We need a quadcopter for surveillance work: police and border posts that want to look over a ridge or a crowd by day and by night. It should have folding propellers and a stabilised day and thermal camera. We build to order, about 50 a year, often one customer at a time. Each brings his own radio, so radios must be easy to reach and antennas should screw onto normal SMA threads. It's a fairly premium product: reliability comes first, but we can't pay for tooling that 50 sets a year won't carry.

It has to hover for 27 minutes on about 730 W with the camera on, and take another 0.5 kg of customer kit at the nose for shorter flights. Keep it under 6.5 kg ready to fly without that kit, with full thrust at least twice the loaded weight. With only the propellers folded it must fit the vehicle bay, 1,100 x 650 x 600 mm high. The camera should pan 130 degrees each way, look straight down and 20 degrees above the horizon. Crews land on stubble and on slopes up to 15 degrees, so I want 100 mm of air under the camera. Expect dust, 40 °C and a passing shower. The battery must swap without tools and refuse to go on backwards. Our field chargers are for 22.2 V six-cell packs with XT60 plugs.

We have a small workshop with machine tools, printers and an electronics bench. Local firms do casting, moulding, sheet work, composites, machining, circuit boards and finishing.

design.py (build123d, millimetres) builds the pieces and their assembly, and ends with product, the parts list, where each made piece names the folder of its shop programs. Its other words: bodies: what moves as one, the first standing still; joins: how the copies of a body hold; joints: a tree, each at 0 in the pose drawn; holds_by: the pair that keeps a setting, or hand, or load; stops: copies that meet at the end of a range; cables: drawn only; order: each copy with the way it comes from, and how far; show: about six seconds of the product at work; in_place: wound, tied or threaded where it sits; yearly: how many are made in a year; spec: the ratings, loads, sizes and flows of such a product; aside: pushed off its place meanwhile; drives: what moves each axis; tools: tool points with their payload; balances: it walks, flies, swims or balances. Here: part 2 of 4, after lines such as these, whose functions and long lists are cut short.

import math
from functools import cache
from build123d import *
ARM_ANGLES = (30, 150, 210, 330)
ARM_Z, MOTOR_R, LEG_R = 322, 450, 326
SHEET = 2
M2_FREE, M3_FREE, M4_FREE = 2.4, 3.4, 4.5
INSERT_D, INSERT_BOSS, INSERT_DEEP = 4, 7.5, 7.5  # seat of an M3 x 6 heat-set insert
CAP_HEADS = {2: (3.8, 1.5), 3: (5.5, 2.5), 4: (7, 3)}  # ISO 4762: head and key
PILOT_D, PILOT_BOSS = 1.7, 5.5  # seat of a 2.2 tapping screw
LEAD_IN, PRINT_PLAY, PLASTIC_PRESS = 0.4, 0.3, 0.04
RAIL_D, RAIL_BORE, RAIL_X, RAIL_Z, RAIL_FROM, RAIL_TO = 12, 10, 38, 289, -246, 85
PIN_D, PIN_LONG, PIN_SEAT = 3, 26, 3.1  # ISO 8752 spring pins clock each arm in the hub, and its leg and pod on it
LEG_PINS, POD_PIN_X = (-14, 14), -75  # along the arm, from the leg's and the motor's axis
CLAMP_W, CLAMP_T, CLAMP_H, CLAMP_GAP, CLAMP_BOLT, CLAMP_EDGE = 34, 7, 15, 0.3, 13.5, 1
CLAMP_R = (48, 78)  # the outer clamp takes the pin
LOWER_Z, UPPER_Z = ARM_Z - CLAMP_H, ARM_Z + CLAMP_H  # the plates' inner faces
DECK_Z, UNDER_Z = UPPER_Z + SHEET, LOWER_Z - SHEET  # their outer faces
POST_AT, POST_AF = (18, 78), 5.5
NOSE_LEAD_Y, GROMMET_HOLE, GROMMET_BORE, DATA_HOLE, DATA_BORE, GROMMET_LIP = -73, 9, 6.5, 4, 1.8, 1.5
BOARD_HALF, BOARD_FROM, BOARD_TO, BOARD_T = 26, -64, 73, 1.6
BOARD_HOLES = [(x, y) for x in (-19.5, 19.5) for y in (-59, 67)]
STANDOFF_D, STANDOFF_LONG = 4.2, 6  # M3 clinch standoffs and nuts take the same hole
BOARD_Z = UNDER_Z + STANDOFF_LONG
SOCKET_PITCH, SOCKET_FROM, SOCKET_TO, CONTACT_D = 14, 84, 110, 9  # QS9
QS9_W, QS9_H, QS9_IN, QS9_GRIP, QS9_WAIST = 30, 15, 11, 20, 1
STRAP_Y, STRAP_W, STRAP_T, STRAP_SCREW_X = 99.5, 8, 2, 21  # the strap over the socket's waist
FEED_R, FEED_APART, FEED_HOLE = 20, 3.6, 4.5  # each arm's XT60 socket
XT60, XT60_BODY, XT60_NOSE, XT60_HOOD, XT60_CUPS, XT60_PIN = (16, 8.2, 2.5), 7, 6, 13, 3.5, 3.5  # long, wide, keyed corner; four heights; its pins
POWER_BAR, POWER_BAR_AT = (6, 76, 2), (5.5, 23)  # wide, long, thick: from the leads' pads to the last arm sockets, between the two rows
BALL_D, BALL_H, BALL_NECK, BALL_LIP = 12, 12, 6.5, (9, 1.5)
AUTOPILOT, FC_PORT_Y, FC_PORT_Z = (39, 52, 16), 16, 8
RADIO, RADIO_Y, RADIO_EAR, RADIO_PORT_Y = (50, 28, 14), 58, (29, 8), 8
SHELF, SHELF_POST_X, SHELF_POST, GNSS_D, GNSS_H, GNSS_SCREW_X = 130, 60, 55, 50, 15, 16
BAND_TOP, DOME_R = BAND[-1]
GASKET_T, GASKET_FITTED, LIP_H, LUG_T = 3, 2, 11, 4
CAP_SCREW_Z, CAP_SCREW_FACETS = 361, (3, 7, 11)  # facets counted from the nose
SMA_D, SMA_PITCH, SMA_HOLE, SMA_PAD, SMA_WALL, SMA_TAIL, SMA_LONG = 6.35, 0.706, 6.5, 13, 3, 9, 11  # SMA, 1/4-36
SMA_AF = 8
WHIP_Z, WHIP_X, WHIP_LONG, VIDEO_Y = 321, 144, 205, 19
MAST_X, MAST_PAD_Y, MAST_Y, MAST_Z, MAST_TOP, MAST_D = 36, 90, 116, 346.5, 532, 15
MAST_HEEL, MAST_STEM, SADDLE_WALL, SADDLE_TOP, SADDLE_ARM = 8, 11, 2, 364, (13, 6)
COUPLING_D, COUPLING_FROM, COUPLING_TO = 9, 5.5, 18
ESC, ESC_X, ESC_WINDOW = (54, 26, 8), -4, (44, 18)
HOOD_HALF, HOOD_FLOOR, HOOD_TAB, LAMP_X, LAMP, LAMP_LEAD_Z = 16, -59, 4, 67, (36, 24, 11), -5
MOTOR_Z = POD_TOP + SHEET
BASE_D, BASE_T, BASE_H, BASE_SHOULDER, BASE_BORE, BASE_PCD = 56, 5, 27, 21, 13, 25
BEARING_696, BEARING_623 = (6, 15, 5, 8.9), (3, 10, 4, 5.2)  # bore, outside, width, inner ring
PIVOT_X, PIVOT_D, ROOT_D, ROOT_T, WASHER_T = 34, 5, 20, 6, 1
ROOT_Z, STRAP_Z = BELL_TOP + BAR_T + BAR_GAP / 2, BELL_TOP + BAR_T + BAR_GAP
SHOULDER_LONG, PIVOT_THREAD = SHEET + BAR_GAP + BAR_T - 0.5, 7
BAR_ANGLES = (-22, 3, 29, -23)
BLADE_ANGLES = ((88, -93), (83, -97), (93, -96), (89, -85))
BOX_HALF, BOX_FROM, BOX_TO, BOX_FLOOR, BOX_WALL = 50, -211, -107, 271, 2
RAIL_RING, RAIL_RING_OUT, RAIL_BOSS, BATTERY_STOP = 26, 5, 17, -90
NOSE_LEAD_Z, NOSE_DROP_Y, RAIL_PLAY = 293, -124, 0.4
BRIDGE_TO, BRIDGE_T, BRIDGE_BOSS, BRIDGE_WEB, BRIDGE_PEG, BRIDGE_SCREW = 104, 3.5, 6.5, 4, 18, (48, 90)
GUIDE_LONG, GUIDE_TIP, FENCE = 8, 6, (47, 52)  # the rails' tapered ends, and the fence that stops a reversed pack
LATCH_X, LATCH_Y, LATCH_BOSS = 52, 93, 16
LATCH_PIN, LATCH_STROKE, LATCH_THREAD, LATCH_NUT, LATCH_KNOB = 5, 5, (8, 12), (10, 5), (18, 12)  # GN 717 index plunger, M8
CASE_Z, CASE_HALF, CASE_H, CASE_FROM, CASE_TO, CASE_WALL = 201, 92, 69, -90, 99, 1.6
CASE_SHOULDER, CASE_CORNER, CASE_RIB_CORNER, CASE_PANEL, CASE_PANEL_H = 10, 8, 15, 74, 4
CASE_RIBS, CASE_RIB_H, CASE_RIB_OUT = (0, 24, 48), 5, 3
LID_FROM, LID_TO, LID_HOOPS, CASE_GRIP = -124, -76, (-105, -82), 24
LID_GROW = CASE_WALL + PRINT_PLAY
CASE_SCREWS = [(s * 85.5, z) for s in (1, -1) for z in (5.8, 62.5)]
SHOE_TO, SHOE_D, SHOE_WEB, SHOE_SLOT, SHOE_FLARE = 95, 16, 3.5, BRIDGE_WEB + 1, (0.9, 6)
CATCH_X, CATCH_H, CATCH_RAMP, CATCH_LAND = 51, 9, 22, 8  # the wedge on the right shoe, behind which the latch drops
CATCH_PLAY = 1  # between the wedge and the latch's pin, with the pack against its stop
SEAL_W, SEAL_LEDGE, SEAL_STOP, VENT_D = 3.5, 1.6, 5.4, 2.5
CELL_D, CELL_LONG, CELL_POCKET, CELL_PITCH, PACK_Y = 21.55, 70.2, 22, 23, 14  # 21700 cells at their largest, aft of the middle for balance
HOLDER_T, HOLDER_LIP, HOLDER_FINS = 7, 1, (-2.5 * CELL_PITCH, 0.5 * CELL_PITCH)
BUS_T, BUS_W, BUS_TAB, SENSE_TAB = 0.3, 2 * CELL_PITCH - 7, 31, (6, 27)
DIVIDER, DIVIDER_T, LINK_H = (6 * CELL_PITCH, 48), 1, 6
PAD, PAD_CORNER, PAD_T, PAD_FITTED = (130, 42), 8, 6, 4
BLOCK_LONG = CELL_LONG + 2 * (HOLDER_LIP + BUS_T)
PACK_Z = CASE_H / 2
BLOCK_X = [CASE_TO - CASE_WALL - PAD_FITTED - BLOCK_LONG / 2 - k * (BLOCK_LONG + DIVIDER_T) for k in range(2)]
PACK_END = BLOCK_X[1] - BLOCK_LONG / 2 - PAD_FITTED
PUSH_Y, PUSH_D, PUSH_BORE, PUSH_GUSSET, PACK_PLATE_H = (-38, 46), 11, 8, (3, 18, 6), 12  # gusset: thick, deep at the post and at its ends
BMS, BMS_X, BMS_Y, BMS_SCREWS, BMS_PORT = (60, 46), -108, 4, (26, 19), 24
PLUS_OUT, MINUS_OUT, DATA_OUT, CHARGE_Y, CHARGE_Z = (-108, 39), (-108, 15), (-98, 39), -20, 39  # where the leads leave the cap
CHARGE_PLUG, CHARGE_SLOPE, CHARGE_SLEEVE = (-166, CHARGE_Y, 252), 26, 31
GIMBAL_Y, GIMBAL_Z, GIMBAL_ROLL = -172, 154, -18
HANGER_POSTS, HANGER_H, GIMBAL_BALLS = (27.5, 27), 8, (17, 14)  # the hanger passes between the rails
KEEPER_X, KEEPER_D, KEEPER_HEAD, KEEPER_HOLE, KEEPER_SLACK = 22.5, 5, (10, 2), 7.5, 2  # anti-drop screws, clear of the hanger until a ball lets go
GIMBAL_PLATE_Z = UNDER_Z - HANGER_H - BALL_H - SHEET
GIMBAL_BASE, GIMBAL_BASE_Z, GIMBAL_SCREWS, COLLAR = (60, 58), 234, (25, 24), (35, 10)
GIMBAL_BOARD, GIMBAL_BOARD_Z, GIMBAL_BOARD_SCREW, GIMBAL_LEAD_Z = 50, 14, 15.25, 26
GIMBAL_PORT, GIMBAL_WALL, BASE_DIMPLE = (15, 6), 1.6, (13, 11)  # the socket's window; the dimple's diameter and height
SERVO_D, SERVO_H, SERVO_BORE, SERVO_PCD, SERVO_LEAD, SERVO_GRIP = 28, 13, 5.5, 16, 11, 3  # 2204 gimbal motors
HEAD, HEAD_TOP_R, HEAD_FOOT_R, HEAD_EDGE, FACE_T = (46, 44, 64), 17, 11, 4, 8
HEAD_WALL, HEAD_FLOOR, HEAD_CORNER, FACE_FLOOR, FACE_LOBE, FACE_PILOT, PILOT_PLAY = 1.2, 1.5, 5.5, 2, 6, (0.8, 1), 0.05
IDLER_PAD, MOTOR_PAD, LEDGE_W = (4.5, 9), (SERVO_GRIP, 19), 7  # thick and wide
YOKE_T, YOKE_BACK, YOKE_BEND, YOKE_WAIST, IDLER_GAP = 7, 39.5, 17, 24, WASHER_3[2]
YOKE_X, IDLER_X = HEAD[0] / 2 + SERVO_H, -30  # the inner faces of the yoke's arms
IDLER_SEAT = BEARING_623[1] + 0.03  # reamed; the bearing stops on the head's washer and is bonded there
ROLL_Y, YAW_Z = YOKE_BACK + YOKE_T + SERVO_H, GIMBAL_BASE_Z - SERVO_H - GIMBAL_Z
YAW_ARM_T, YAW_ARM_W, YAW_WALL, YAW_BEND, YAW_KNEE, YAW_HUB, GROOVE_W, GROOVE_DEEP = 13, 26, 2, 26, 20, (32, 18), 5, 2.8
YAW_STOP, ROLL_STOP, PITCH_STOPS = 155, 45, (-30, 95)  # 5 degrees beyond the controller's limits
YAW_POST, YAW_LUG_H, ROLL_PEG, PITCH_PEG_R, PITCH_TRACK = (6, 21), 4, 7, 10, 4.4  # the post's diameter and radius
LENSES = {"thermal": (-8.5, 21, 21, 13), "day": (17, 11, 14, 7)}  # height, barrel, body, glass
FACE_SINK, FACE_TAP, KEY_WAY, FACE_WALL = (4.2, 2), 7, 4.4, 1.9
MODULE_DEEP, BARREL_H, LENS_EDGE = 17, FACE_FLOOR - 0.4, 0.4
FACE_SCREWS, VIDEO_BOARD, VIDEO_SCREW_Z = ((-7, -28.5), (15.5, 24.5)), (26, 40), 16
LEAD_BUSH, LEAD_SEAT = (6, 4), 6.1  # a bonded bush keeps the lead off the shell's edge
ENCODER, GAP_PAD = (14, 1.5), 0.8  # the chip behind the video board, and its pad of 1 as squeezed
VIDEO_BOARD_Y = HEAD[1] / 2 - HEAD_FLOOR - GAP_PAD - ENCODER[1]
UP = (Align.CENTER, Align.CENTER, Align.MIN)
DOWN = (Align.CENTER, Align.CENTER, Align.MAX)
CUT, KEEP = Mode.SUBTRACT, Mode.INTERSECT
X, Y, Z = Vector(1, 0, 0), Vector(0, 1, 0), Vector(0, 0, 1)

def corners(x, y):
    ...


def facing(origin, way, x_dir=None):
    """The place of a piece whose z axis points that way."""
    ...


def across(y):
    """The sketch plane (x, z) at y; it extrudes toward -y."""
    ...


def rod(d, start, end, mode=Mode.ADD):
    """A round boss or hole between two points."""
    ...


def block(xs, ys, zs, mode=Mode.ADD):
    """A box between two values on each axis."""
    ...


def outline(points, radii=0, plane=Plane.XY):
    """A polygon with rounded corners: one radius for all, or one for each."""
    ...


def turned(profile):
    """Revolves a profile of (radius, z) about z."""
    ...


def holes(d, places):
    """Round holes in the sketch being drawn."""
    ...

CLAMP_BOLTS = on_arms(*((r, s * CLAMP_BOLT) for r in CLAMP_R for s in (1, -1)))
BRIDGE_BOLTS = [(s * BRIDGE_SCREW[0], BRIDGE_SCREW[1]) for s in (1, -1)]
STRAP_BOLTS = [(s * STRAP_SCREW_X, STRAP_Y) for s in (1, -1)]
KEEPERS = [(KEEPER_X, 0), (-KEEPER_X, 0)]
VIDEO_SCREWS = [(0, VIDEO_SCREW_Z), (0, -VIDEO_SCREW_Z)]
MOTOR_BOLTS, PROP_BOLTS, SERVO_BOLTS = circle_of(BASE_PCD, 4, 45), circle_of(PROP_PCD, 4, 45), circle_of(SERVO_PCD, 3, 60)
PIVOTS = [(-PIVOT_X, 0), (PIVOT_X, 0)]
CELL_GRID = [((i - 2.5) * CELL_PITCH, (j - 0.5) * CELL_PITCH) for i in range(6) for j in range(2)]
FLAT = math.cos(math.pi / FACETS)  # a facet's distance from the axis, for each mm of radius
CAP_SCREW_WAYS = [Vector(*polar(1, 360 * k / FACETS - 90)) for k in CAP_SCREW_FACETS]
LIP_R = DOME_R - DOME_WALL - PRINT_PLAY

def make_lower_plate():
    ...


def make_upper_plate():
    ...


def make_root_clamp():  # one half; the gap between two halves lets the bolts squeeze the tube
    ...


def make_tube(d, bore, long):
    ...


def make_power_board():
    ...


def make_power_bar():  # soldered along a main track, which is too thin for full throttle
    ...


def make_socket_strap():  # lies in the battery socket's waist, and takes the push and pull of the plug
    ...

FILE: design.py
def make_rail_bridge():  # its thin webs let the battery's shoes slide past
    span, web, tip, (thread_d, thread_long) = (RAIL_TO, BRIDGE_TO), BRIDGE_WEB / 2, BRIDGE_TO + GUIDE_LONG, LATCH_THREAD
    with BuildPart() as bridge:
        for x in (RAIL_X, -RAIL_X):
            rod(RAIL_BORE - RAIL_PLAY, (x, RAIL_TO, RAIL_Z), (x, RAIL_TO - BRIDGE_PEG, RAIL_Z))
        chamfer(bridge.edges().group_by(Axis.Y)[0], 2 * LEAD_IN)
        block((-FENCE[1], LATCH_X + thread_long), span, (UNDER_Z - BRIDGE_T, UNDER_Z))
        for x in (RAIL_X, -RAIL_X):  # the tapered ends and webs lead the shoes on
            rod(RAIL_D, (x, RAIL_TO, RAIL_Z), (x, BRIDGE_TO, RAIL_Z))
            with Locations(facing((x, BRIDGE_TO, RAIL_Z), Y)):
                Cone(RAIL_D / 2, GUIDE_TIP / 2, GUIDE_LONG, align=UP)
            side = [(web, RAIL_TO), (web, BRIDGE_TO), (0.5, tip - 1)]
            extrude(outline([(x + dx, y) for dx, y in side] + [(x - dx, y) for dx, y in reversed(side)], plane=Plane.XY.offset(RAIL_Z)), UNDER_Z - RAIL_Z)
        block((-FENCE[1], -FENCE[0]), (LATCH_Y, BRIDGE_TO), (RAIL_Z - CATCH_H / 2, UNDER_Z))
        rod(LATCH_BOSS, (LATCH_X, LATCH_Y, RAIL_Z), (LATCH_X + thread_long, LATCH_Y, RAIL_Z))
        block((LATCH_X, LATCH_X + thread_long), (LATCH_Y - LATCH_BOSS / 2, LATCH_Y + LATCH_BOSS / 2), (RAIL_Z, UNDER_Z))
        rod(thread_d + 1, (LATCH_X, LATCH_Y, RAIL_Z), (LATCH_X + thread_long, LATCH_Y, RAIL_Z), CUT)  # seat of an M8 insert
        for x, y in BRIDGE_BOLTS + STRAP_BOLTS:
            rod(INSERT_BOSS + 1, (x, y, UNDER_Z), (x, y, UNDER_Z - BRIDGE_BOSS))
            rod(INSERT_D, (x, y, UNDER_Z), (x, y, UNDER_Z - BRIDGE_BOSS), CUT)
    return bridge.part


# ---------------------------------------------------------------- battery

def case_section(grow, plane=Plane.XY):
    half, low, high, foot, shoulder = CASE_HALF + grow, -grow, CASE_H + grow, CASE_CORNER + 1 + grow, CASE_SHOULDER + grow
    return outline([(half, low), (half, high), (-half, high), (-half, low)], (foot, shoulder, shoulder, foot), plane)


def case_body(start, end, grow, rounded, mode=Mode.ADD):
    """The case's form from x = start to end, grown all round; the end named by rounded (1 or -1) has round edges."""
    with BuildPart(mode=Mode.PRIVATE) as body:
        extrude(case_section(grow, Plane.YZ.offset(start)), end - start)
        fillet(body.edges().group_by(Axis.X)[-1 if rounded > 0 else 0], CASE_CORNER + grow)
    add(body.part, mode=mode)


def slab(xs, half, zs, radii, edge):
    """A rib or panel with round corners and bevelled edges."""
    with BuildPart(mode=Mode.PRIVATE) as part:
        extrude(outline([(xs[1], -half), (xs[1], half), (xs[0], half), (xs[0], -half)], radii, Plane.XY.offset(zs[0])), zs[1] - zs[0])
        chamfer(part.edges().group_by(Axis.Z)[0] + part.edges().group_by(Axis.Z)[-1], edge)
    add(part.part)


def make_battery_case():
    rail, shut = RAIL_Z - CASE_Z, LID_TO + PRINT_PLAY
    with BuildPart() as case:
        case_body(CASE_FROM, CASE_TO, 0, 1)
        for z in CASE_RIBS:
            slab((shut, CASE_TO + CASE_RIB_OUT), CASE_HALF + CASE_RIB_OUT, (z, z + CASE_RIB_H), (CASE_RIB_CORNER, CASE_RIB_CORNER, 0, 0), 1.2)
        slab((shut, CASE_TO - 2), CASE_PANEL, (CASE_H - 4, CASE_H + CASE_PANEL_H), (6, 6, 0, 0), 1.5)
        catch = LATCH_Y - LATCH_PIN / 2 - CATCH_PLAY
        extrude(outline([(RAIL_X, catch), (RAIL_X, catch - CATCH_LAND - CATCH_RAMP), (RAIL_X + SHOE_D / 2 - 1, catch - CATCH_LAND - CATCH_RAMP), (CATCH_X, catch - CATCH_LAND), (CATCH_X, catch)],
                        plane=Plane.XY.offset(rail)), CATCH_H / 2, both=True)
        for x in (RAIL_X, -RAIL_X):  # full-length shoes with flared mouths
            bore, slot, (flare, mouth) = RAIL_D / 2 + PRINT_PLAY, SHOE_SLOT / 2, SHOE_FLARE
            block((x - SHOE_WEB / 2, x + SHOE_WEB / 2), (4 - CASE_HALF, CASE_HALF - 4), (CASE_H - 10, rail))
            rod(SHOE_D, (x, BATTERY_STOP, rail), (x, SHOE_TO, rail))
            rod(2 * bore, (x, BATTERY_STOP, rail), (x, SHOE_TO, rail), CUT)
            with Locations(facing((x, BATTERY_STOP, rail), Y)):
                Cone(bore + flare, bore, mouth / 2, align=UP, mode=CUT)
            side = [(slot + 2 * flare, BATTERY_STOP), (slot, BATTERY_STOP + mouth), (slot, SHOE_TO)]
            extrude(outline([(x + dx, y) for dx, y in side] + [(x - dx, y) for dx, y in reversed(side)], plane=Plane.XY.offset(rail)), SHOE_D, mode=CUT)
        case_body(CASE_FROM - 1, CASE_TO - CASE_WALL, -CASE_WALL, 1, CUT)
        block((shut + CASE_WALL + 1, CASE_TO - 10), (CASE_WALL - CASE_PANEL, CASE_PANEL - CASE_WALL), (CASE_H - 5, CASE_H + CASE_PANEL_H - CASE_WALL), CUT)
        for y in HOLDER_FINS:  # the cell holders slide in under these ribs
            block((shut, CASE_TO - 9), (PACK_Y + y - 1, PACK_Y + y + 1), (CASE_H - CASE_WALL, CASE_H + CASE_PANEL_H - 1))
        for y, z in CASE_SCREWS:
            rod(INSERT_BOSS + 1, (CASE_FROM, y, z), (CASE_FROM + 12, y, z))
            rod(INSERT_D, (CASE_FROM, y, z), (CASE_FROM + 10, y, z), CUT)
    return case.part


def seal_ring(grow):
    """The outline of the gasket on the case's mouth, with an ear round each screw."""
    with BuildSketch() as ring:
        add(case_section(grow))
        add(case_section(-SEAL_W), mode=CUT)
        with Locations(*CASE_SCREWS):
            Circle(INSERT_BOSS / 2 + 1)
    return ring.sketch


def make_battery_gasket():
    with BuildPart() as gasket:
        with BuildSketch():
            add(seal_ring(PRINT_PLAY))
            holes(SEAL_STOP + 0.2, CASE_SCREWS)
        extrude(amount=GASKET_T)
    return gasket.part


def make_battery_cap():
    wall, corner, ledge = LID_FROM + CASE_WALL, CASE_CORNER + LID_GROW + CASE_RIB_OUT, CASE_FROM - GASKET_FITTED
    with BuildPart() as cap:
        case_body(LID_FROM, LID_TO, LID_GROW, -1)
        for z in CASE_RIBS:
            slab((LID_FROM - 1, LID_TO), CASE_HALF + LID_GROW + CASE_RIB_OUT + 1, (z - LID_GROW * (z == 0), z + CASE_RIB_H), (0, 0, corner, corner), 1.2)
        slab((LID_FROM + 5, LID_TO), CASE_PANEL, (CASE_H - 3, CASE_H + CASE_PANEL_H), (0, 0, 6, 6), 1.2)
        half, foot, top = CASE_HALF + LID_GROW + CASE_RIB_OUT, CASE_RIBS[-1] + 2, CASE_H + CASE_PANEL_H + 2
        for x in LID_HOOPS:
            extrude(outline([(half, foot), (half, top), (-half, top), (-half, foot)], (0, CASE_SHOULDER + 6, CASE_SHOULDER + 6, 0), Plane.YZ.offset(x)), 2, both=True)
            block((x - 2, x + 2), (1 - half, -CASE_HALF), (CASE_RIB_H - 1, foot))
        case_body(wall, LID_TO + 1, PRINT_PLAY, -1, CUT)
        extrude(Plane.YZ.offset(ledge - SEAL_LEDGE) * seal_ring(PRINT_PLAY + 0.5), SEAL_LEDGE, dir=X)
        for y, z in CASE_SCREWS:  # the collars limit the gasket's squeeze
            rod(INSERT_BOSS + 1.5, (wall, y, z), (ledge, y, z))
            rod(SEAL_STOP, (ledge, y, z), (CASE_FROM, y, z))
            rod(M3_FREE, (LID_FROM, y, z), (CASE_FROM, y, z), CUT)
            rod(6.4, (LID_FROM - 2, y, z), (CASE_FROM - CASE_GRIP, y, z), CUT)
        for y in PUSH_Y:  # these press the cells against their pads
            thick, deep, shallow = PUSH_GUSSET
            extrude(outline([(wall - 0.5, CASE_CORNER), (wall + shallow + 2, -0.8), (wall + shallow + 4, -0.8), (wall + deep, PACK_Z), (wall + shallow + 4, CASE_H + 0.8), (wall + shallow + 2, CASE_H + 0.8),
                             (wall - 0.5, CASE_H - CASE_CORNER)], plane=across(y)), thick / 2, both=True)
            rod(PUSH_D, (wall, y, PACK_Z), (PACK_END - PACK_PLATE_H, y, PACK_Z))
            rod(PUSH_BORE, (wall + deep, y, PACK_Z), (PACK_END, y, PACK_Z), CUT)
        for y, z in corners(*BMS_SCREWS):
            rod(PILOT_BOSS, (wall, BMS_Y + y, PACK_Z + z), (BMS_X, BMS_Y + y, PACK_Z + z))
            rod(PILOT_D, (BMS_X - 7, BMS_Y + y, PACK_Z + z), (BMS_X, BMS_Y + y, PACK_Z + z), CUT)
        for d, (x, z) in ((GROMMET_HOLE, PLUS_OUT), (GROMMET_HOLE, MINUS_OUT), (DATA_HOLE, DATA_OUT)):
            rod(d, (x, CASE_HALF - 1, z), (x, CASE_HALF + 5, z), CUT)
        rod(VENT_D, (BMS_X, 0, -LID_GROW), (BMS_X, 0, 0), CUT)  # vent and drain
        rod(GROMMET_HOLE, (LID_FROM - 2, CHARGE_Y, CHARGE_Z), (wall + 1, CHARGE_Y, CHARGE_Z), CUT)
    return cap.part


def make_cell_holder():
    reach, high = CASE_HALF - CASE_WALL - PRINT_PLAY, PACK_Z - CASE_WALL - PRINT_PLAY
    with BuildPart() as holder:
        with BuildSketch():
            with Locations(*CELL_GRID):
                Circle(CELL_PITCH / 2 + 1)
            Rectangle(5 * CELL_PITCH, CELL_PITCH)
            with Locations((-PACK_Y, 0)):
                Rectangle(2 * reach, 4)
            with Locations(*[(x, 0) for x in HOLDER_FINS]):
                Rectangle(4, 2 * high)
        extrude(amount=HOLDER_T)
        with Locations(*[(x, y, HOLDER_T) for x, y in CELL_GRID]):
            CounterBoreHole(8, CELL_POCKET / 2, HOLDER_T - HOLDER_LIP)
            Cone(CELL_POCKET / 2, CELL_POCKET / 2 + PRINT_PLAY, 1, align=DOWN, mode=CUT)
    return holder.part


def make_cell_divider():  # insulates the two blocks from each other
    with BuildPart() as divider:
        with BuildSketch():
            RectangleRounded(*DIVIDER, 4)
        extrude(amount=DIVIDER_T)
    return divider.part


def make_link_bar():  # soldered between the tabs of the two blocks before they go into the case
    with BuildPart() as bar:
        with BuildSketch():
            RectangleRounded(BUS_W, LINK_H, 1)
        extrude(amount=DIVIDER_T)
    return bar.part


def make_cell_pad():
    with BuildPart() as pad:
        with BuildSketch():
            RectangleRounded(*PAD, PAD_CORNER)
        extrude(amount=PAD_T / 2, both=True)
    return pad.part


def make_pack_plate():  # spreads the push of the cap's two posts over the last pad
    wall = 2
    with BuildPart() as plate:
        with BuildSketch():
            RectangleRounded(*PAD, PAD_CORNER)
        extrude(amount=PACK_PLATE_H)
        with BuildSketch(Plane.XY.offset(wall)):
            RectangleRounded(PAD[0] - 2 * wall, PAD[1] - 2 * wall, PAD_CORNER - wall)
            with Locations(*[(y - PACK_Y, 0) for y in PUSH_Y]):
                Rectangle(PUSH_GUSSET[0], PAD[1], mode=CUT)
                Circle(PUSH_D / 2, mode=CUT)
        extrude(amount=PACK_PLATE_H, mode=CUT)
        with Locations(*[(y - PACK_Y, 0, PACK_PLATE_H) for y in PUSH_Y]):  # tapered pegs find the posts' bores
            Cone(PUSH_BORE / 2 - PRINT_PLAY, PUSH_BORE / 2 - 1.5, 6, align=UP)
    return plate.part


# ---------------------------------------------------------------- gimbal

def make_gimbal_hanger():
    with BuildPart() as hanger:
        with BuildSketch():
            RectangleRounded(2 * HANGER_POSTS[0] + INSERT_BOSS + 0.5, 2 * HANGER_POSTS[1] + INSERT_BOSS + 0.5, INSERT_BOSS / 2)
            holes(BALL_NECK, corners(*GIMBAL_BALLS))
            holes(KEEPER_HOLE, KEEPERS)
            Circle(12, mode=CUT)
        extrude(amount=SHEET)
        for x, y in corners(*HANGER_POSTS):
            rod(INSERT_BOSS, (x, y, 0), (x, y, HANGER_H))
            rod(INSERT_D, (x, y, 0), (x, y, HANGER_H), CUT)
    return hanger.part


def make_gimbal_plate():
    with BuildPart() as plate:
        with BuildSketch():
            RectangleRounded(*GIMBAL_BASE, 4)
            holes(BALL_NECK, corners(*GIMBAL_BALLS))
            holes(M3_FREE, corners(*GIMBAL_SCREWS))
            holes(STANDOFF_D, KEEPERS)
        extrude(amount=SHEET)
    return plate.part


def servo_seat(place, grip, deep):
    """Three screw holes and the cable bore behind a gimbal motor's face; the screws' heads sit grip from it."""
    with Locations(place):
        Cylinder(SERVO_BORE / 2, deep, align=UP, mode=CUT)
        with Locations(*SERVO_BOLTS):
            Cylinder(M2_FREE / 2, deep, align=UP, mode=CUT)
            if deep > grip:
                with Locations((0, 0, grip)):
                    Cylinder(2.2, deep - grip, align=UP, mode=CUT)


SERVO_SEATS = {  # each motor's two faces, pointing away from it, with x along the cable's groove
    "yaw stator": facing((0, 0, YAW_Z + SERVO_H), Z, Y), "yaw rotor": facing((0, 0, YAW_Z), -Z, Y),
    "roll stator": facing((0, ROLL_Y, 0), Y, Z), "roll rotor": facing((0, ROLL_Y - SERVO_H, 0), -Y, X),
    "pitch stator": facing((YOKE_X, 0, 0), X, Y), "pitch rotor": facing((YOKE_X - SERVO_H, 0, 0), -X, Y)}


def make_gimbal_base():
    high, (w, d) = GIMBAL_PLATE_Z - GIMBAL_BASE_Z, GIMBAL_BASE
    with BuildPart() as base:
        with BuildSketch():
            RectangleRounded(w, d, 4)
        extrude(amount=high)
        fillet(base.edges().group_by(Axis.Z)[0], 2.5)
        with BuildSketch(Plane.XY.offset(SERVO_GRIP)):
            RectangleRounded(w - 2 * GIMBAL_WALL, d - 2 * GIMBAL_WALL, 4 - GIMBAL_WALL)
        extrude(amount=high, mode=CUT)
        Cylinder(COLLAR[0] / 2, COLLAR[1], align=DOWN)
        lug = YAW_POST[1] * math.sin(math.radians(YAW_STOP)) - YAW_POST[0] / 2  # the yaw arm's post meets it from either side
        block((-lug, lug), (-YAW_POST[1] - 2, -SERVO_D / 2), (-YAW_LUG_H, 0))
        Cylinder(SERVO_D / 2 + 0.6, COLLAR[1], align=DOWN, mode=CUT)
        for x, y in corners(*GIMBAL_SCREWS):
            rod(INSERT_BOSS + 1, (x, y, high - 10), (x, y, high))
            rod(INSERT_D, (x, y, high - INSERT_DEEP), (x, y, high), CUT)
        for x, y in corners(GIMBAL_BOARD_SCREW, GIMBAL_BOARD_SCREW):
            rod(PILOT_BOSS, (x, y, SERVO_GRIP), (x, y, GIMBAL_BOARD_Z))
            rod(PILOT_D, (x, y, GIMBAL_BOARD_Z - 7), (x, y, GIMBAL_BOARD_Z), CUT)
        servo_seat(facing((0, 0, 0), Z, Y), SERVO_GRIP, SERVO_GRIP)
        rod(3, (0, SERVO_LEAD, 0), (0, SERVO_LEAD, SERVO_GRIP), CUT)
        with Locations(facing((0, d / 2, GIMBAL_LEAD_Z), Y, X)):
            Box(GIMBAL_PORT[0] + 0.2, GIMBAL_PORT[1] + 0.2, GIMBAL_WALL, align=DOWN, mode=CUT)
        with Locations(facing((0, -d / 2, BASE_DIMPLE[1]), Y)):
            Cone(BASE_DIMPLE[0] / 2, BASE_DIMPLE[0] / 2 - 1, 0.6, align=UP, mode=CUT)
    return base.part


def yoke_half(y):
    """Half the yoke's height: it narrows from the pitch axis to its back."""
    return SERVO_D / 2 - 1 + (YOKE_WAIST / 2 - SERVO_D / 2 + 1) * y / (YOKE_BACK + YOKE_T + 1)


def make_yaw_arm():
    def side(inset):
        top, under, front, back = YAW_Z - inset, YAW_Z - YAW_HUB[1] + inset, ROLL_Y + inset, ROLL_Y + YAW_ARM_T - inset
        return outline([(0, top), (back, top), (back, 0), (front, 0), (front, under), (0, under)], (0, YAW_BEND - inset, 0, 0, YAW_KNEE + inset, 0), Plane.YZ)

    (post_d, post_r), peg_tip = YAW_POST, YOKE_BACK + 2
    peg_z = (yoke_half(peg_tip) + ROLL_PEG / 2) / math.cos(math.radians(ROLL_STOP))
    with BuildPart() as arm:
        extrude(side(0), YAW_ARM_W / 2, both=True)
        extrude(side(YAW_WALL), YAW_ARM_W / 2 - YAW_WALL, both=True, mode=CUT)
        with Locations((0, 0, YAW_Z)):
            Cone(YAW_ARM_W / 2 + 0.5, YAW_HUB[0] / 2, YAW_HUB[1], align=DOWN)
        rod(SERVO_D, (0, ROLL_Y, 0), (0, ROLL_Y + YAW_ARM_T, 0))
        extrude(side(SERVO_GRIP), GROOVE_W / 2, both=True, mode=CUT)
        rod(post_d, (0, post_r, YAW_Z), (0, post_r, YAW_Z + SERVO_H - 0.7))  # yaw stop
        rod(ROLL_PEG, (0, ROLL_Y, peg_z), (0, peg_tip, peg_z))  # roll stop: the yoke's back meets it either way
        servo_seat(SERVO_SEATS["yaw rotor"], SERVO_GRIP, YAW_HUB[1])
        servo_seat(SERVO_SEATS["roll stator"], SERVO_GRIP, YAW_ARM_T)
        rod(3, (0, ROLL_Y, SERVO_LEAD), (0, ROLL_Y + SERVO_GRIP, SERVO_LEAD), CUT)
    return arm.part


def make_yoke():
    def plan(grow, front):
        right, left, back = YOKE_X + grow, IDLER_X - grow, YOKE_BACK + grow
        return outline([(right, front), (right, back), (left, back), (left, front)], (0, YOKE_BEND + grow, YOKE_BEND + grow, 0))

    r, back, idler = SERVO_D / 2, YOKE_BACK + YOKE_T, -HEAD[0] / 2 - IDLER_GAP
    with BuildPart() as yoke:
        extrude(plan(YOKE_T, 0) - plan(0, -1), r, both=True)
        extrude(outline([(y, s * yoke_half(y)) for y, s in ((0, 1), (back + 1, 1), (back + 1, -1), (0, -1))], plane=Plane.YZ), 2 * YOKE_X, both=True, mode=KEEP)
        rod(SERVO_D, (0, YOKE_BACK, 0), (0, back, 0))
        rod(SERVO_D, (YOKE_X, 0, 0), (YOKE_X + YOKE_T, 0, 0))
        rod(SERVO_D, (idler, 0, 0), (IDLER_X - YOKE_T, 0, 0))  # solid, to offset the pitch motor's weight
        with BuildPart(mode=CUT):  # the leads' groove
            extrude(plan(GROOVE_DEEP, 0), GROOVE_W / 2, both=True)
            split(bisect_by=Plane.YZ, keep=Keep.TOP)
        servo_seat(SERVO_SEATS["roll rotor"], SERVO_GRIP, YOKE_T)
        servo_seat(SERVO_SEATS["pitch stator"], SERVO_GRIP, YOKE_T)
        play = math.degrees((PITCH_TRACK - CAP_HEADS[2][0]) / 2 / PITCH_PEG_R)
        with BuildSketch(Plane.YZ.offset(idler)):  # the ends of this track stop the head's pitch
            SlotArc(Edge.make_circle(PITCH_PEG_R, start_angle=PITCH_STOPS[0] + play, end_angle=PITCH_STOPS[1] - play), PITCH_TRACK)
        extrude(amount=-2, mode=CUT)
        rod(PITCH_TRACK - 0.2, (idler, PITCH_PEG_R, 0), (IDLER_X - YOKE_T, PITCH_PEG_R, 0), CUT)  # the stop screw's way in
        rod(IDLER_SEAT, (idler, 0, 0), (IDLER_X - YOKE_T, 0, 0), CUT)
        with Locations(facing((IDLER_X - YOKE_T, 0, 0), X)):
            Cone(IDLER_SEAT / 2 + LEAD_IN, IDLER_SEAT / 2, LEAD_IN, align=UP, mode=CUT)
    return yoke.part


def head_section(inset):
    w, h = HEAD[0] / 2 - inset, HEAD[2] / 2 - inset
    return outline([(w, -h), (w, h), (-w, h), (-w, -h)], [r - inset for r in (HEAD_FOOT_R, HEAD_TOP_R, HEAD_TOP_R, HEAD_FOOT_R)])


def head_room(inset, pads=(), ledges=()):
    """A pocket of the head, seen from the front: it leaves lobes for the face's screws, and its corners suit the cutter."""
    with BuildSketch() as room:
        add(head_section(inset))
        for x, z in FACE_SCREWS:
            with Locations((x, z)):
                Circle(FACE_LOBE / 2, mode=CUT)
        for side, (thick, wide) in pads:
            with Locations((side * HEAD[0] / 2, 0)):
                RectangleRounded(2 * thick, wide, 1, mode=CUT)
        for x, z in ledges:
            with Locations((x, 2 * z)):
                SlotCenterToCenter(2 * abs(z), LEDGE_W, rotation=90, mode=CUT)
        offset(amount=-HEAD_CORNER)
        offset(amount=HEAD_CORNER)
    return room.sketch


SEAM_Y, HEAD_PADS = FACE_T - HEAD[1] / 2, ((-1, IDLER_PAD), (1, MOTOR_PAD))


def head_floor():  # the shell's deepest level, round two ledges for the video board
    return head_room(MOTOR_PAD[0], HEAD_PADS[:1], VIDEO_SCREWS)


def make_camera_shell():
    """Milled aluminium: it is the heat sink of the video encoder, which lies on its back wall."""
    back, side = HEAD[1] / 2, HEAD[0] / 2
    with BuildPart() as shell:
        extrude(across(back) * head_section(0), back - SEAM_Y)
        fillet(shell.edges().group_by(Axis.Y)[-1], HEAD_EDGE)
        extrude(across(VIDEO_BOARD_Y) * head_room(HEAD_WALL, HEAD_PADS), HEAD[1], dir=-Y, mode=CUT)
        extrude(across(back - HEAD_FLOOR) * head_floor(), HEAD[1], dir=-Y, mode=CUT)
        extrude(across(SEAM_Y + FACE_PILOT[1]) * head_section(FACE_PILOT[0]), HEAD[1], mode=CUT)
        servo_seat(SERVO_SEATS["pitch rotor"], SERVO_GRIP, SERVO_GRIP)
        rod(LEAD_SEAT, (side, 0, 0), (side - SERVO_GRIP, 0, 0), CUT)
        for y, z in SERVO_BOLTS:  # the key's way in, behind the yoke
            rod(KEY_WAY, (-side, y, z), (0, y, z), CUT)
        for d, y in ((3, 0), (2, PITCH_PEG_R)):  # M3 for the idler, M2 for the stop screw
            rod(d, (-side, y, 0), (0, y, 0), CUT)
        for x, z in FACE_SCREWS:  # M2
            rod(2, (x, SEAM_Y, z), (x, SEAM_Y + FACE_TAP, z), CUT)
            rod(1.6, (x, SEAM_Y, z), (x, SEAM_Y + FACE_TAP + 1.5, z), CUT)
        for x, z in VIDEO_SCREWS:  # M2
            rod(2, (x, VIDEO_BOARD_Y, z), (x, back, z), CUT)
    return shell.part


def make_camera_face():
    """Milled aluminium: it takes the heat of both cameras, which are bonded to it."""
    front, (pilot, pilot_h) = -HEAD[1] / 2, FACE_PILOT
    with BuildPart() as face:
        extrude(across(SEAM_Y) * head_section(0), FACE_T)
        fillet(face.edges().group_by(Axis.Y)[0], HEAD_EDGE)
        extrude(across(SEAM_Y + pilot_h) * head_section(pilot + PILOT_PLAY), pilot_h)
        extrude(across(front + FACE_FLOOR) * head_room(FACE_WALL), FACE_T, dir=Y, mode=CUT)
        for z, barrel, _, _ in LENSES.values():
            rod(barrel + 0.2, (0, front, z), (0, front + FACE_FLOOR, z), CUT)
            with Locations(facing((0, front, z), Y)):
                Cone(barrel / 2 + 0.1 + LENS_EDGE, barrel / 2 + 0.1, LENS_EDGE, align=UP, mode=CUT)
        with Locations(*[facing((x, front, z), -Y) for x, z in FACE_SCREWS]):
            CounterBoreHole(M2_FREE / 2, FACE_SINK[0] / 2, FACE_SINK[1], FACE_T + pilot_h)
    return face.part


# ---------------------------------------------------------------- standard parts

def make_cap_screw(d, long):  # ISO 4762
    head, key = CAP_HEADS[d]
    with BuildPart() as screw:
        turned([(0, -long), (0.38 * d, -long), (d / 2, 0.12 * d - long), (d / 2, 0), (head / 2, 0), (head / 2, 0.9 * d), (0.45 * head, d), (0, d)])
        with BuildSketch(Plane.XY.offset(d)):
            RegularPolygon(key / 2, 6, major_radius=False)
        extrude(amount=-0.55 * d, mode=CUT)
    return screw.part

def make_button_screw(long):  # ISO 7380, M3
    with BuildPart() as screw:
        turned([(0, -long), (1.15, -long), (1.5, 0.36 - long), (1.5, 0), (2.85, 0), (2.85, 0.25), (2.4, 0.9), (1.3, 1.65), (0, 1.65)])
        with BuildSketch(Plane.XY.offset(1.65)):
            RegularPolygon(1, 6, major_radius=False)
        extrude(amount=-1, mode=CUT)
    return screw.part


def make_tapping_screw(long):  # 2.2
    with BuildPart() as screw:
        turned([(0, -long), (0.2, -long), (1.1, 1.76 - long), (1.1, 0), (2.1, 0), (2.1, 1.06), (1.4, 1.83), (0, 1.83)])
        with Locations((0, 0, 1.83)), PolarLocations(0, 2, angular_range=180):
            Box(2.2, 0.5, 1, align=DOWN, mode=CUT)
    return screw.part


def make_locknut(d):  # ISO 10511
    flats, high = {3: (5.5, 2.4), 4: (7, 3.2)}[d]
    with BuildPart() as nut:
        with BuildSketch():
            RegularPolygon(flats / 2, 6, major_radius=False)
        extrude(amount=high)
        Cylinder(flats / 2 - 0.2, d + 1, align=UP)
        Hole(d / 2, 2 * d)
    return nut.part


def make_insert(d, long=6):
    with BuildPart() as insert:
        Cylinder(d / 2 + 0.5, long, align=DOWN)
        Hole(d / 2, long)
    return insert.part


def make_clinch_nut():  # M3
    with BuildPart() as nut:
        turned([(1.5, -0.9), (STANDOFF_D / 2, -0.9), (STANDOFF_D / 2, 0), (3.15, 0), (3.15, 1.5), (1.5, 1.5)])
    return nut.part


def make_inner_ring(bore, outside, wide, inner):
    return make_tube(inner, bore, wide)


def make_outer_ring(bore, outside, wide, inner):
    r, shield, rim = outside / 2, inner / 2 + 0.1, outside / 2 - 0.15 * (outside - bore)
    with BuildPart() as ring:
        turned([(rim, 0), (r, 0), (r, wide), (rim, wide), (rim, wide - 0.3), (shield, wide - 0.3), (shield, 0.3), (rim, 0.3)])
    return ring.part


def make_post(long):  # hexagon spacer, M3
    with BuildPart() as post:
        with BuildSketch():
            RegularPolygon(POST_AF / 2, 6, major_radius=False)
        extrude(amount=long)
        for z, way in ((0, 1), (long, -1)):
            rod(3, (0, 0, z), (0, 0, z + 10 * way), CUT)
    return post.part


def make_pivot_screw():
    r = PIVOT_D / 2 - 0.02
    with BuildPart() as screw:
        turned([(0, -SHOULDER_LONG - PIVOT_THREAD), (2, -SHOULDER_LONG - PIVOT_THREAD), (2, -SHOULDER_LONG), (r, -SHOULDER_LONG), (r, 0), (4.5, 0), (4.5, 2.2), (3.7, 3), (0, 3)])
        with BuildSketch(Plane.XY.offset(3)):
            RegularPolygon(1.5, 6, major_radius=False)
        extrude(amount=-2, mode=CUT)
    return screw.part


def make_keeper_screw():  # shoulder screw with a wide head, M3; z = 0 is its shoulder
    (head, high), long = KEEPER_HEAD, BALL_H + SHEET + KEEPER_SLACK
    with BuildPart() as screw:
        turned([(0, -5), (1.5, -5), (1.5, 0), (KEEPER_D / 2, 0), (KEEPER_D / 2, long), (head / 2, long), (head / 2, long + high), (0, long + high)])
        with BuildSketch(Plane.XY.offset(long + high)):
            RegularPolygon(1.25, 6, major_radius=False)
        extrude(amount=-2, mode=CUT)
    return screw.part


def make_spring_pin():  # ISO 8752, as fitted, with its slit shut
    r, end = PIN_D / 2, PIN_LONG / 2
    with BuildPart() as pin:
        turned([(r - 0.6, -end), (r - 0.2, -end), (r, 0.6 - end), (r, end - 0.6), (r - 0.2, end), (r - 0.6, end)])
    return pin.part


def make_latch_body():  # GN 717; its spring lies inside
    (thread_d, long), (flats, high) = LATCH_THREAD, LATCH_NUT
    with BuildPart() as body:
        Cylinder(thread_d / 2, long, align=UP)
        with BuildSketch(Plane.XY.offset(long)):
            RegularPolygon(flats / 2, 6, major_radius=False)
        extrude(amount=high)
        rod(LATCH_PIN + 0.06, (0, 0, 0), (0, 0, long + high), CUT)
        rod(LATCH_PIN + 1.2, (0, 0, 2), (0, 0, 4 + LATCH_STROKE), CUT)
    return body.part


def make_latch_pin():  # GN 717, with its knob
    r, seat, (knob, high) = LATCH_PIN / 2, LATCH_THREAD[1] + LATCH_NUT[1], LATCH_KNOB
    with BuildPart() as pin:
        turned([(0, -LATCH_STROKE), (r - 0.3, -LATCH_STROKE), (r, 0.3 - LATCH_STROKE), (r, 2), (r + 0.5, 2), (r + 0.5, 4), (r, 4), (r, seat), (knob / 3, seat), (knob / 3, seat + high / 2),
                (knob / 2, seat + high - 4), (knob / 2, seat + high - 1.5), (knob / 2 - 2, seat + high), (0, seat + high)])
    return pin.part


def make_damping_ball():
    (lip, lip_t), neck = BALL_LIP, BALL_NECK / 2
    half = [(2, -SHEET - lip_t), (lip / 2 - 1, -SHEET - lip_t), (lip / 2, -SHEET), (neck, -SHEET), (neck, 0), (lip / 2, 0), (BALL_D / 2, BALL_H / 3)]
    with BuildPart() as ball:
        revolve(outline(half + [(r, BALL_H - z) for r, z in reversed(half)], [0] * 6 + [5, 5] + [0] * 6, Plane.XZ), Axis.Z)
    return ball.part


def make_grommet(hole, bore):
    r = hole / 2 + GROMMET_LIP
    half = [(bore / 2, -GROMMET_LIP), (r - 0.8, -GROMMET_LIP), (r, 0), (hole / 2, 0)]
    with BuildPart() as grommet:
        turned(half + [(x, SHEET - z) for x, z in reversed(half)])
    return grommet.part


def make_cable_tie(wide, high):  # drawn tight round a lead of this section
    with BuildPart() as tie:
        with BuildSketch():
            RectangleRounded(wide + 2.2, high + 2.2, high / 2 + 1)
            Rectangle(4, high / 2 + 4, align=(Align.CENTER, Align.MIN))
            RectangleRounded(wide, high, high / 2 - 0.1, mode=CUT)
        extrude(amount=2.5)
    return tie.part


# ---------------------------------------------------------------- bought units

def make_speed_controller():
    long, wide, high = ESC
    with BuildPart() as esc:
        with BuildSketch():
            RectangleRounded(long, wide, 2)
        extrude(amount=high - 2)
        for x in (-long / 2 + 6, 8):  # terminal strips
            block((x - 4, x + 4), (-8, 8), (0, high))
        with Locations((-7, 0, high - 2)), GridLocations(6, 7, 3, 3):
            Box(5, 6, 1, align=UP)
    return esc.part


def make_autopilot():
    w, d, h = AUTOPILOT
    with BuildPart() as unit:
        with BuildSketch():
            RectangleRounded(w - 4, d - 4, 3)
        extrude(amount=h - 1)
        chamfer(unit.edges().group_by(Axis.Z)[-1], 1)
        for y in (-FC_PORT_Y, 0, FC_PORT_Y):  # keyed sockets
            block((-w / 2, w / 2), (y - 5, y + 5), (FC_PORT_Z - 2, FC_PORT_Z + 2))
        block((-6, 6), (-d / 2, d / 2), (FC_PORT_Z - 2, FC_PORT_Z + 2))
        block((-6, 6), (-2, 2), (0, h))
    return unit.part


def make_radio():
    w, d, h = RADIO
    with BuildPart() as unit:
        with BuildSketch():
            RectangleRounded(w, d, 2)
        extrude(amount=h)
        for x in (-20, -15, -10, 10, 15, 20):  # cooling fins
            block((x - 1.2, x + 1.2), (-d, d), (h - 3, h), CUT)
        for y in (0, -RADIO_PORT_Y):  # coaxial sockets
            rod(4, (-w / 2 - 2, y, MAST_Z - DECK_Z), (w / 2 + 2, y, MAST_Z - DECK_Z))
        with BuildSketch():  # mounting ears
            with Locations((0, RADIO_EAR[1])):
                SlotCenterToCenter(2 * RADIO_EAR[0], 8)
            holes(M3_FREE, [(s * RADIO_EAR[0], RADIO_EAR[1]) for s in (1, -1)])
        extrude(amount=SHEET)
    return unit.part


def make_gnss():
    with BuildPart() as unit:
        Cylinder(GNSS_D / 2, GNSS_H, align=UP)
        fillet(unit.edges().group_by(Axis.Z)[-1], 5)
        for s in (1, -1):
            rod(3, (s * GNSS_SCREW_X, 0, 0), (s * GNSS_SCREW_X, 0, 6), CUT)
    return unit.part


def make_module_board(size, screws, chips, clip=1):
    """A bought board with its larger parts: chips are (x, y, length, width, height), and lie on its back if the height is negative."""
    with BuildPart() as board:
        with BuildSketch() as sketch:
            Rectangle(*size)
            chamfer(sketch.vertices(), clip)
            holes(M2_FREE, screws)
        extrude(amount=BOARD_T)
        for x, y, long, wide, high in chips:
            with Locations((x, y, BOARD_T if high > 0 else high)):
                Box(long, wide, abs(high), align=UP)
    return board.part


def make_cell():
    with BuildPart() as cell:
        Cylinder(CELL_D / 2, CELL_LONG)
        chamfer(cell.edges().filter_by(GeomType.CIRCLE), 0.4)
    return cell.part


def make_bus(columns, tab):
    """Copper sheet over two rows of cells, with nickel weld dimples, and a tab (width, reach) for its lead."""
    with BuildPart() as bus:
        with BuildSketch():
            RectangleRounded(BUS_W + (columns - 2) * CELL_PITCH, BUS_W, 3)
            Rectangle(*tab, align=(Align.CENTER, Align.MIN))
        extrude(amount=BUS_T)
        with GridLocations(CELL_PITCH, CELL_PITCH, columns, 2):
            Cylinder(5, HOLDER_LIP, align=DOWN)
    return bus.part


def make_gap_pad():
    with BuildPart() as pad:
        Box(ENCODER[0], ENCODER[0], GAP_PAD, align=DOWN)
    return pad.part


def make_thermistor():  # it lies on a cell whose axis is x
    with BuildPart() as probe:
        block((-5, 5), (-2, 2), (0, CELL_D / 2 + 1.5))
        rod(CELL_D, (-5, 0, 0), (5, 0, 0), CUT)
    return probe.part


def qs9_section(inset, y):
    half, low, high = QS9_W / 2 - inset, inset, QS9_H - inset
    return outline([(half, low), (half, high), (-half, high), (-half, low)], (0.5, 4, 0.5, 0.5), across(y))  # the round corner is its key


def make_battery_socket():  # QS9, lying on the lower plate
    waist = (STRAP_Y - STRAP_W / 2 - 0.1, STRAP_Y + STRAP_W / 2 + 0.1)
    with BuildPart() as socket:
        extrude(qs9_section(0, SOCKET_TO), SOCKET_TO - SOCKET_FROM)
        block((-QS9_W, QS9_W), waist, (0, QS9_H), CUT)
        block((QS9_WAIST - QS9_W / 2, QS9_W / 2 - QS9_WAIST), waist, (0, QS9_H - QS9_WAIST))
        extrude(qs9_section(2, SOCKET_TO), QS9_IN, mode=CUT)
        for x in (SOCKET_PITCH / 2, -SOCKET_PITCH / 2):
            rod(CONTACT_D, (x, SOCKET_TO - QS9_IN, QS9_H / 2), (x, SOCKET_TO - 1, QS9_H / 2))
    return socket.part


def make_battery_plug():  # QS9
    with BuildPart() as plug:
        extrude(qs9_section(2, 0), QS9_IN)
        extrude(qs9_section(0, QS9_GRIP), QS9_GRIP)
        for x in (SOCKET_PITCH / 2, -SOCKET_PITCH / 2):
            rod(CONTACT_D, (x, -QS9_IN, QS9_H / 2), (x, 0, QS9_H / 2), CUT)
    return plug.part


def xt60_section(z, inner=False):
    (long, wide, key), (fx, fy) = XT60, (0.86, 0.78) if inner else (1, 1)
    side = [(-long / 2, wide / 2), (long / 2 - key, wide / 2), (long / 2, wide / 2 - key)]
    return outline([(fx * x, fy * y) for x, y in side + [(x, -y) for x, y in reversed(side)]], 0.8, Plane.XY.offset(z))


def make_arm_socket():  # XT60, standing on the power board; x points to its minus pole
    with BuildPart() as socket:
        extrude(xt60_section(0), XT60_BODY)
        extrude(xt60_section(XT60_BODY, inner=True), XT60_NOSE)
        for x in (FEED_APART, -FEED_APART):
            rod(FEED_HOLE - 0.2, (x, 0, 0), (x, 0, -BOARD_T - 1))
            rod(XT60_PIN, (x, 0, XT60_BODY), (x, 0, XT60_BODY + XT60_NOSE), CUT)
    return socket.part


def make_arm_plug():  # XT60, its wires soldered to the sides of its cups
    with BuildPart() as plug:
        extrude(xt60_section(XT60_BODY), XT60_HOOD)
        extrude(xt60_section(XT60_BODY, inner=True), XT60_NOSE, mode=CUT)
        for x in (FEED_APART, -FEED_APART):
            rod(XT60_PIN + 0.02, (x, 0, XT60_BODY + 0.5), (x, 0, XT60_BODY + XT60_NOSE))  # a sprung pin
            rod(FEED_HOLE, (x, 0, XT60_BODY + XT60_HOOD), (x, 0, XT60_BODY + XT60_HOOD + XT60_CUPS))
    return plug.part


def make_gimbal_socket():  # z = 0 is the outside of its wall
    wide, high = GIMBAL_PORT
    with BuildPart() as socket:
        Box(wide, high, 6, align=DOWN)
        Box(wide + 3, high + 3, 1, align=UP)
        with Locations((0, 0, 1)):
            Box(wide - 2, high - 2, 5, align=DOWN, mode=CUT)
    return socket.part


def make_gimbal_plug():
    wide, high = GIMBAL_PORT
    with BuildPart() as plug:
        with Locations((0, 0, 1)):
            Box(wide - 2 + PLASTIC_PRESS, high - 2, 5, align=DOWN)
            Box(wide, high, 6, align=UP)
    return plug.part


def make_charge_plug():  # XT60
    with BuildPart() as plug:
        extrude(xt60_section(CHARGE_SLEEVE), 13)
        extrude(xt60_section(CHARGE_SLEEVE + 13, inner=True), 8)
        for x in (FEED_APART, -FEED_APART):
            rod(XT60_PIN, (x, 0, CHARGE_SLEEVE + 13), (x, 0, CHARGE_SLEEVE + 21), CUT)
    return plug.part


def make_charge_sleeve():
    with BuildPart() as sleeve_:
        for z, wide in ((0, 8), (CHARGE_SLEEVE, 11)):
            with BuildSketch(Plane.XY.offset(z)):
                SlotOverall(wide, 6)
        loft()
    return sleeve_.part


def make_sma_jack():
    with BuildPart() as jack:
        with BuildSketch():
            RegularPolygon(SMA_AF / 2, 6, major_radius=False)
        extrude(amount=-2)
        Cylinder(2.2, SMA_TAIL, align=DOWN)
        Cylinder(SMA_D / 2, SMA_LONG, align=UP)
    return jack.part


def make_sma_nut():
    with BuildPart() as nut:
        with BuildSketch():
            RegularPolygon(SMA_AF / 2, 6, major_radius=False)
            Circle(SMA_D / 2, mode=CUT)
        extrude(amount=2)
    return nut.part


def make_coupling():
    with BuildPart() as coupling:
        rod(COUPLING_D, (0, 0, COUPLING_FROM), (0, 0, COUPLING_TO))
        chamfer(coupling.edges().filter_by(GeomType.CIRCLE), 0.6)
        rod(SMA_D, (0, 0, 0), (0, 0, SMA_LONG), CUT)
    return coupling.part


def make_whip():  # x is up
    knuckle = WHIP_X - DOME_R + SMA_WALL
    with BuildPart() as whip:
        turned([(0, COUPLING_TO), (6.5, COUPLING_TO), (6.5, knuckle - 9), (4.5, knuckle - 5), (4.5, knuckle), (0, knuckle)])
        blade = [(8, 0), (8, 4), (6, 5), (-40, 5), (25 - WHIP_LONG, 3.8), (-WHIP_LONG, 1.2), (-WHIP_LONG, 0)]
        revolve(outline(blade, plane=Plane.XY.offset(knuckle)), Axis((0, 0, knuckle), X))
    return whip.part


def make_mast():  # x is up
    knuckle, long = MAST_Y - MAST_PAD_Y + SMA_WALL, MAST_TOP - MAST_Z
    with BuildPart() as mast:
        rod(MAST_STEM, (0, 0, COUPLING_TO), (0, 0, knuckle))
        revolve(outline([(-MAST_HEEL, 0), (-MAST_HEEL, MAST_D / 2), (long, MAST_D / 2), (long, 0)], (0, 2, 5.5, 0), Plane.XY.offset(knuckle)), Axis((0, 0, knuckle), X))
    return mast.part


def make_video_antenna():  # x is up
    stub = WHIP_X - DOME_R + SMA_WALL
    with BuildPart() as antenna:
        rod(3.5, (0, 0, COUPLING_TO), (0, 0, stub + 10))
        revolve(outline([(0, stub + 7), (10.5, stub + 9), (10.5, stub + 31), (0, stub + 33)], (0, 10, 10, 0), Plane.XZ), Axis.Z)
        rod(6, (-2, 0, stub), (20, 0, stub))
    return antenna.part


def make_lamp():
    long, wide, high = LAMP
    with BuildPart() as lamp:
        with BuildSketch():
            RectangleRounded(long, wide, 9)
        extrude(amount=-high)
        fillet(lamp.edges().group_by(Axis.Z)[0], 7)
        Cylinder(5.9, 4, align=UP)
    return lamp.part


def make_servo_stator():  # from its seat at z = 0 down
    with BuildPart() as stator:
        Cylinder(SERVO_D / 2, 4, align=DOWN)
        Cylinder(SERVO_D / 2 - 3, SERVO_H - 4.4, align=DOWN)
        Hole(4, SERVO_H)
        with Locations(*SERVO_BOLTS):
            Hole(1, 4)
    return stator.part


def make_servo_rotor():  # from its seat at z = 0 down
    with BuildPart() as rotor:
        Cylinder(SERVO_D / 2, SERVO_H - 4.4, align=DOWN)
        rod(SERVO_D - 5.4, (0, 0, -4), (0, 0, -SERVO_H), CUT)
        Cylinder(3.98, SERVO_H - 0.4, align=DOWN)
        Hole(SERVO_BORE / 2, SERVO_H)
        with Locations(*SERVO_BOLTS):
            Hole(1, 4)
    return rotor.part


def make_camera_module(z, barrel, body, glass):  # it looks along +z from the inside of the face
    with BuildPart() as module:
        Box(body, body, MODULE_DEEP, align=DOWN)
        Cylinder(barrel / 2, BARREL_H, align=UP)
        with Locations((0, 0, BARREL_H)):
            Cone(glass / 2, barrel / 2 - 1, 1.2, align=DOWN, mode=CUT)
            Cylinder(glass / 2, 3, align=DOWN, mode=CUT)
    return module.part


def make_lens(z, barrel, body, glass):
    with BuildPart() as lens:
        with BuildSketch(Plane.XZ):
            with BuildLine():
                Polyline((0, BARREL_H - 0.2), (0, BARREL_H - 3), (glass / 2, BARREL_H - 3), (glass / 2, BARREL_H - 1.2))
                TangentArc((0, BARREL_H - 0.2), (glass / 2, BARREL_H - 1.2), tangent=(1, 0))
            make_face()
        revolve(axis=Axis.Z)
    return lens.part


# ---------------------------------------------------------------- places

def at(points, z, way=Z):
    """Places at points (x, y) and one height, pointing up or down."""
    return [facing((x, y, z), way, X) for x, y in points]


def each(frames, places):
    return [frame * place for frame in frames for place in places]


ARMS = [Pos(0, 0, ARM_Z) * Rot(0, 0, angle) for angle in ARM_ANGLES]
LEGS = [arm * Pos(LEG_R, 0, 0) * Rot(0, 0, 180 * (k in (0, 3))) for k, arm in enumerate(ARMS)]  # the bolts' heads face forward
PODS = [arm * Pos(MOTOR_R, 0, 0) for arm in ARMS]
MOTORS = [pod * Pos(0, 0, MOTOR_Z) for pod in PODS]
ROTORS = [motor * Rot(0, 0, bar - arm) for motor, bar, arm in zip(MOTORS, BAR_ANGLES, ARM_ANGLES)]
BLADES = [[rotor * Pos(x, y, ROOT_Z) * Rot(0, 0, flying + folded) for (x, y), flying, folded in zip(PIVOTS, (180, 0), angles)] for rotor, angles in zip(ROTORS, BLADE_ANGLES)]
BEARING_SEATS = [Pos(0, 0, 0), Pos(0, 0, BASE_H - BEARING_696[2])]
LAMP_ARM = 3
CASE = Pos(0, 0, CASE_Z)
BLOCK_FACES = [facing((x + s * (BLOCK_LONG / 2 - BUS_T), PACK_Y, CASE_Z + PACK_Z), s * X, s * Y) for x in BLOCK_X for s in (1, -1)]  # pointing out, y up
SHORT_BUS_Y = (2, -2, -2, 2)  # in cell pitches aft of the pack's middle; the first is the pack's plus, the last its minus
BMS_SEAT = facing((BMS_X, BMS_Y, CASE_Z + PACK_Z), X, Y)
CAP_OUTLETS = [*[facing((x, CASE_HALF + LID_GROW, CASE_Z + z), -Y, X) for x, z in (PLUS_OUT, MINUS_OUT, DATA_OUT)], facing((LID_FROM, CHARGE_Y, CASE_Z + CHARGE_Z), X, Y)]  # pointing in
FEEDS = [arm * Pos(FEED_R, 0, BOARD_Z + BOARD_T - ARM_Z) * Rot(0, 0, -90) for arm in ARMS]
ARM_PINS = [Pos(CLAMP_R[1], 0, 0), *[facing((LEG_R + x, 0, 0), Y) for x in LEG_PINS], facing((MOTOR_R + POD_PIN_X, 0, 0), Y)]
LATCH = facing((LATCH_X, LATCH_Y, RAIL_Z), X)
PROBE = Pos(BLOCK_X[1], PACK_Y - CELL_PITCH / 2, CASE_Z + PACK_Z + CELL_PITCH / 2)
CHARGE_WAY = Vector(-1, 0, 0).rotate(Axis.Y, -CHARGE_SLOPE)
GIMBAL = Pos(0, GIMBAL_Y, GIMBAL_Z)
YOKE = GIMBAL * Rot(0, GIMBAL_ROLL, 0)
SERVO = {name: (GIMBAL if name.startswith("yaw") or name == "roll stator" else YOKE) * seat for name, seat in SERVO_SEATS.items()}
IDLER = YOKE * facing((-HEAD[0] / 2 - IDLER_GAP, 0, 0), -X)
MODULES = {name: YOKE * facing((0, FACE_FLOOR - HEAD[1] / 2, sizes[0]), -Y, X) for name, sizes in LENSES.items()}
VIDEO_SEAT = YOKE * facing((0, VIDEO_BOARD_Y, 0), -Y, X)
GIMBAL_BOARD_SEAT = Pos(0, GIMBAL_Y, GIMBAL_BASE_Z + GIMBAL_BOARD_Z)
GIMBAL_BOARD_SCREWS = corners(GIMBAL_BOARD_SCREW, GIMBAL_BOARD_SCREW)
GIMBAL_SOCKET = facing((0, GIMBAL_Y + GIMBAL_BASE[1] / 2, GIMBAL_BASE_Z + GIMBAL_LEAD_Z), Y, X)
KEEPER_BOLTS = [(x, GIMBAL_Y + y) for x, y in KEEPERS]
GIMBAL_BOLTS = [(x, GIMBAL_Y + y) for x, y in corners(*GIMBAL_SCREWS)]
CAP_SEATS = [facing(way * LIP_R * FLAT + Z * CAP_SCREW_Z, way) for way in CAP_SCREW_WAYS]


def bus_place(face, pitches, tab_down):
    return Pos(0, pitches * CELL_PITCH, 0) * face * Rot(0, 0, 180 * tab_down)


if __name__ == "__main__":
    button_6, button_8, button_10, button_20 = (make_button_screw(long) for long in (6, 8, 10, 20))
    cap_8, cap_10, cap_12, cap_30, cap_40 = (make_cap_screw(3, long) for long in (8, 10, 12, 30, 40))
    insert, nut_3, nut_4, tapping, ball = make_insert(3), make_locknut(3), make_locknut(4), make_tapping_screw(6.5), make_damping_ball()
    grommet, clinch_nut = make_grommet(GROMMET_HOLE, GROMMET_BORE), make_clinch_nut()
    servo_stator, servo_rotor, radio, coupling = make_servo_stator(), make_servo_rotor(), make_radio(), make_coupling()

    def placed(piece, places):
        return [place * piece for place in places]

    assembly = Compound(children=[
        Pos(0, 0, UNDER_Z) * make_lower_plate(),  # Lower plate-1
        Pos(0, 0, UPPER_Z) * make_upper_plate(),  # Upper plate-1
        *placed(make_root_clamp(), [arm * Pos(r, 0, 0) * Rot(turn, 0, 0) for turn in (180, 0) for arm in ARMS for r in CLAMP_R]),  # Root clamp
        *placed(cap_40, at(CLAMP_BOLTS, DECK_Z)),  # Clamp bolt
        *placed(nut_3, at(CLAMP_BOLTS, UNDER_Z, -Z)),  # Clamp nut
        *placed(make_post(2 * CLAMP_H), at(corners(*POST_AT), LOWER_Z)),  # Hub post
        *placed(button_8, at(corners(*POST_AT), UNDER_Z, -Z)),  # Post screw
        *placed(make_tube(STANDOFF_D, 3, STANDOFF_LONG), at(BOARD_HOLES, UNDER_Z)),  # Board standoff
        Pos(0, 0, BOARD_Z) * make_power_board(),  # Power board-1
        *placed(make_power_bar(), at([(s * POWER_BAR_AT[0], POWER_BAR_AT[1]) for s in (1, -1)], BOARD_Z + BOARD_T)),  # Power bar
        *placed(button_6, at(BOARD_HOLES, BOARD_Z + BOARD_T)),  # Board screw
        *placed(make_arm_socket(), FEEDS),  # Arm socket
        *placed(make_arm_plug(), FEEDS),  # Arm plug
        Pos(0, 0, LOWER_Z) * make_battery_socket(),  # Battery socket-1
        Pos(0, STRAP_Y, LOWER_Z) * make_socket_strap(),  # Socket strap-1
        *placed(button_10, at(STRAP_BOLTS, LOWER_Z + STRAP_T)),  # Strap screw
        Pos(0, NOSE_LEAD_Y, UNDER_Z) * grommet,  # Grommet-1
        facing((0, BOX_TO, NOSE_LEAD_Z), -Y) * grommet,  # Grommet-2
        Pos(0, NOSE_DROP_Y, BOX_FLOOR) * grommet,  # Grommet-3
        *placed(grommet, CAP_OUTLETS[:2] + CAP_OUTLETS[3:]),  # Grommet
        CAP_OUTLETS[2] * make_grommet(DATA_HOLE, DATA_BORE),  # Data grommet-1
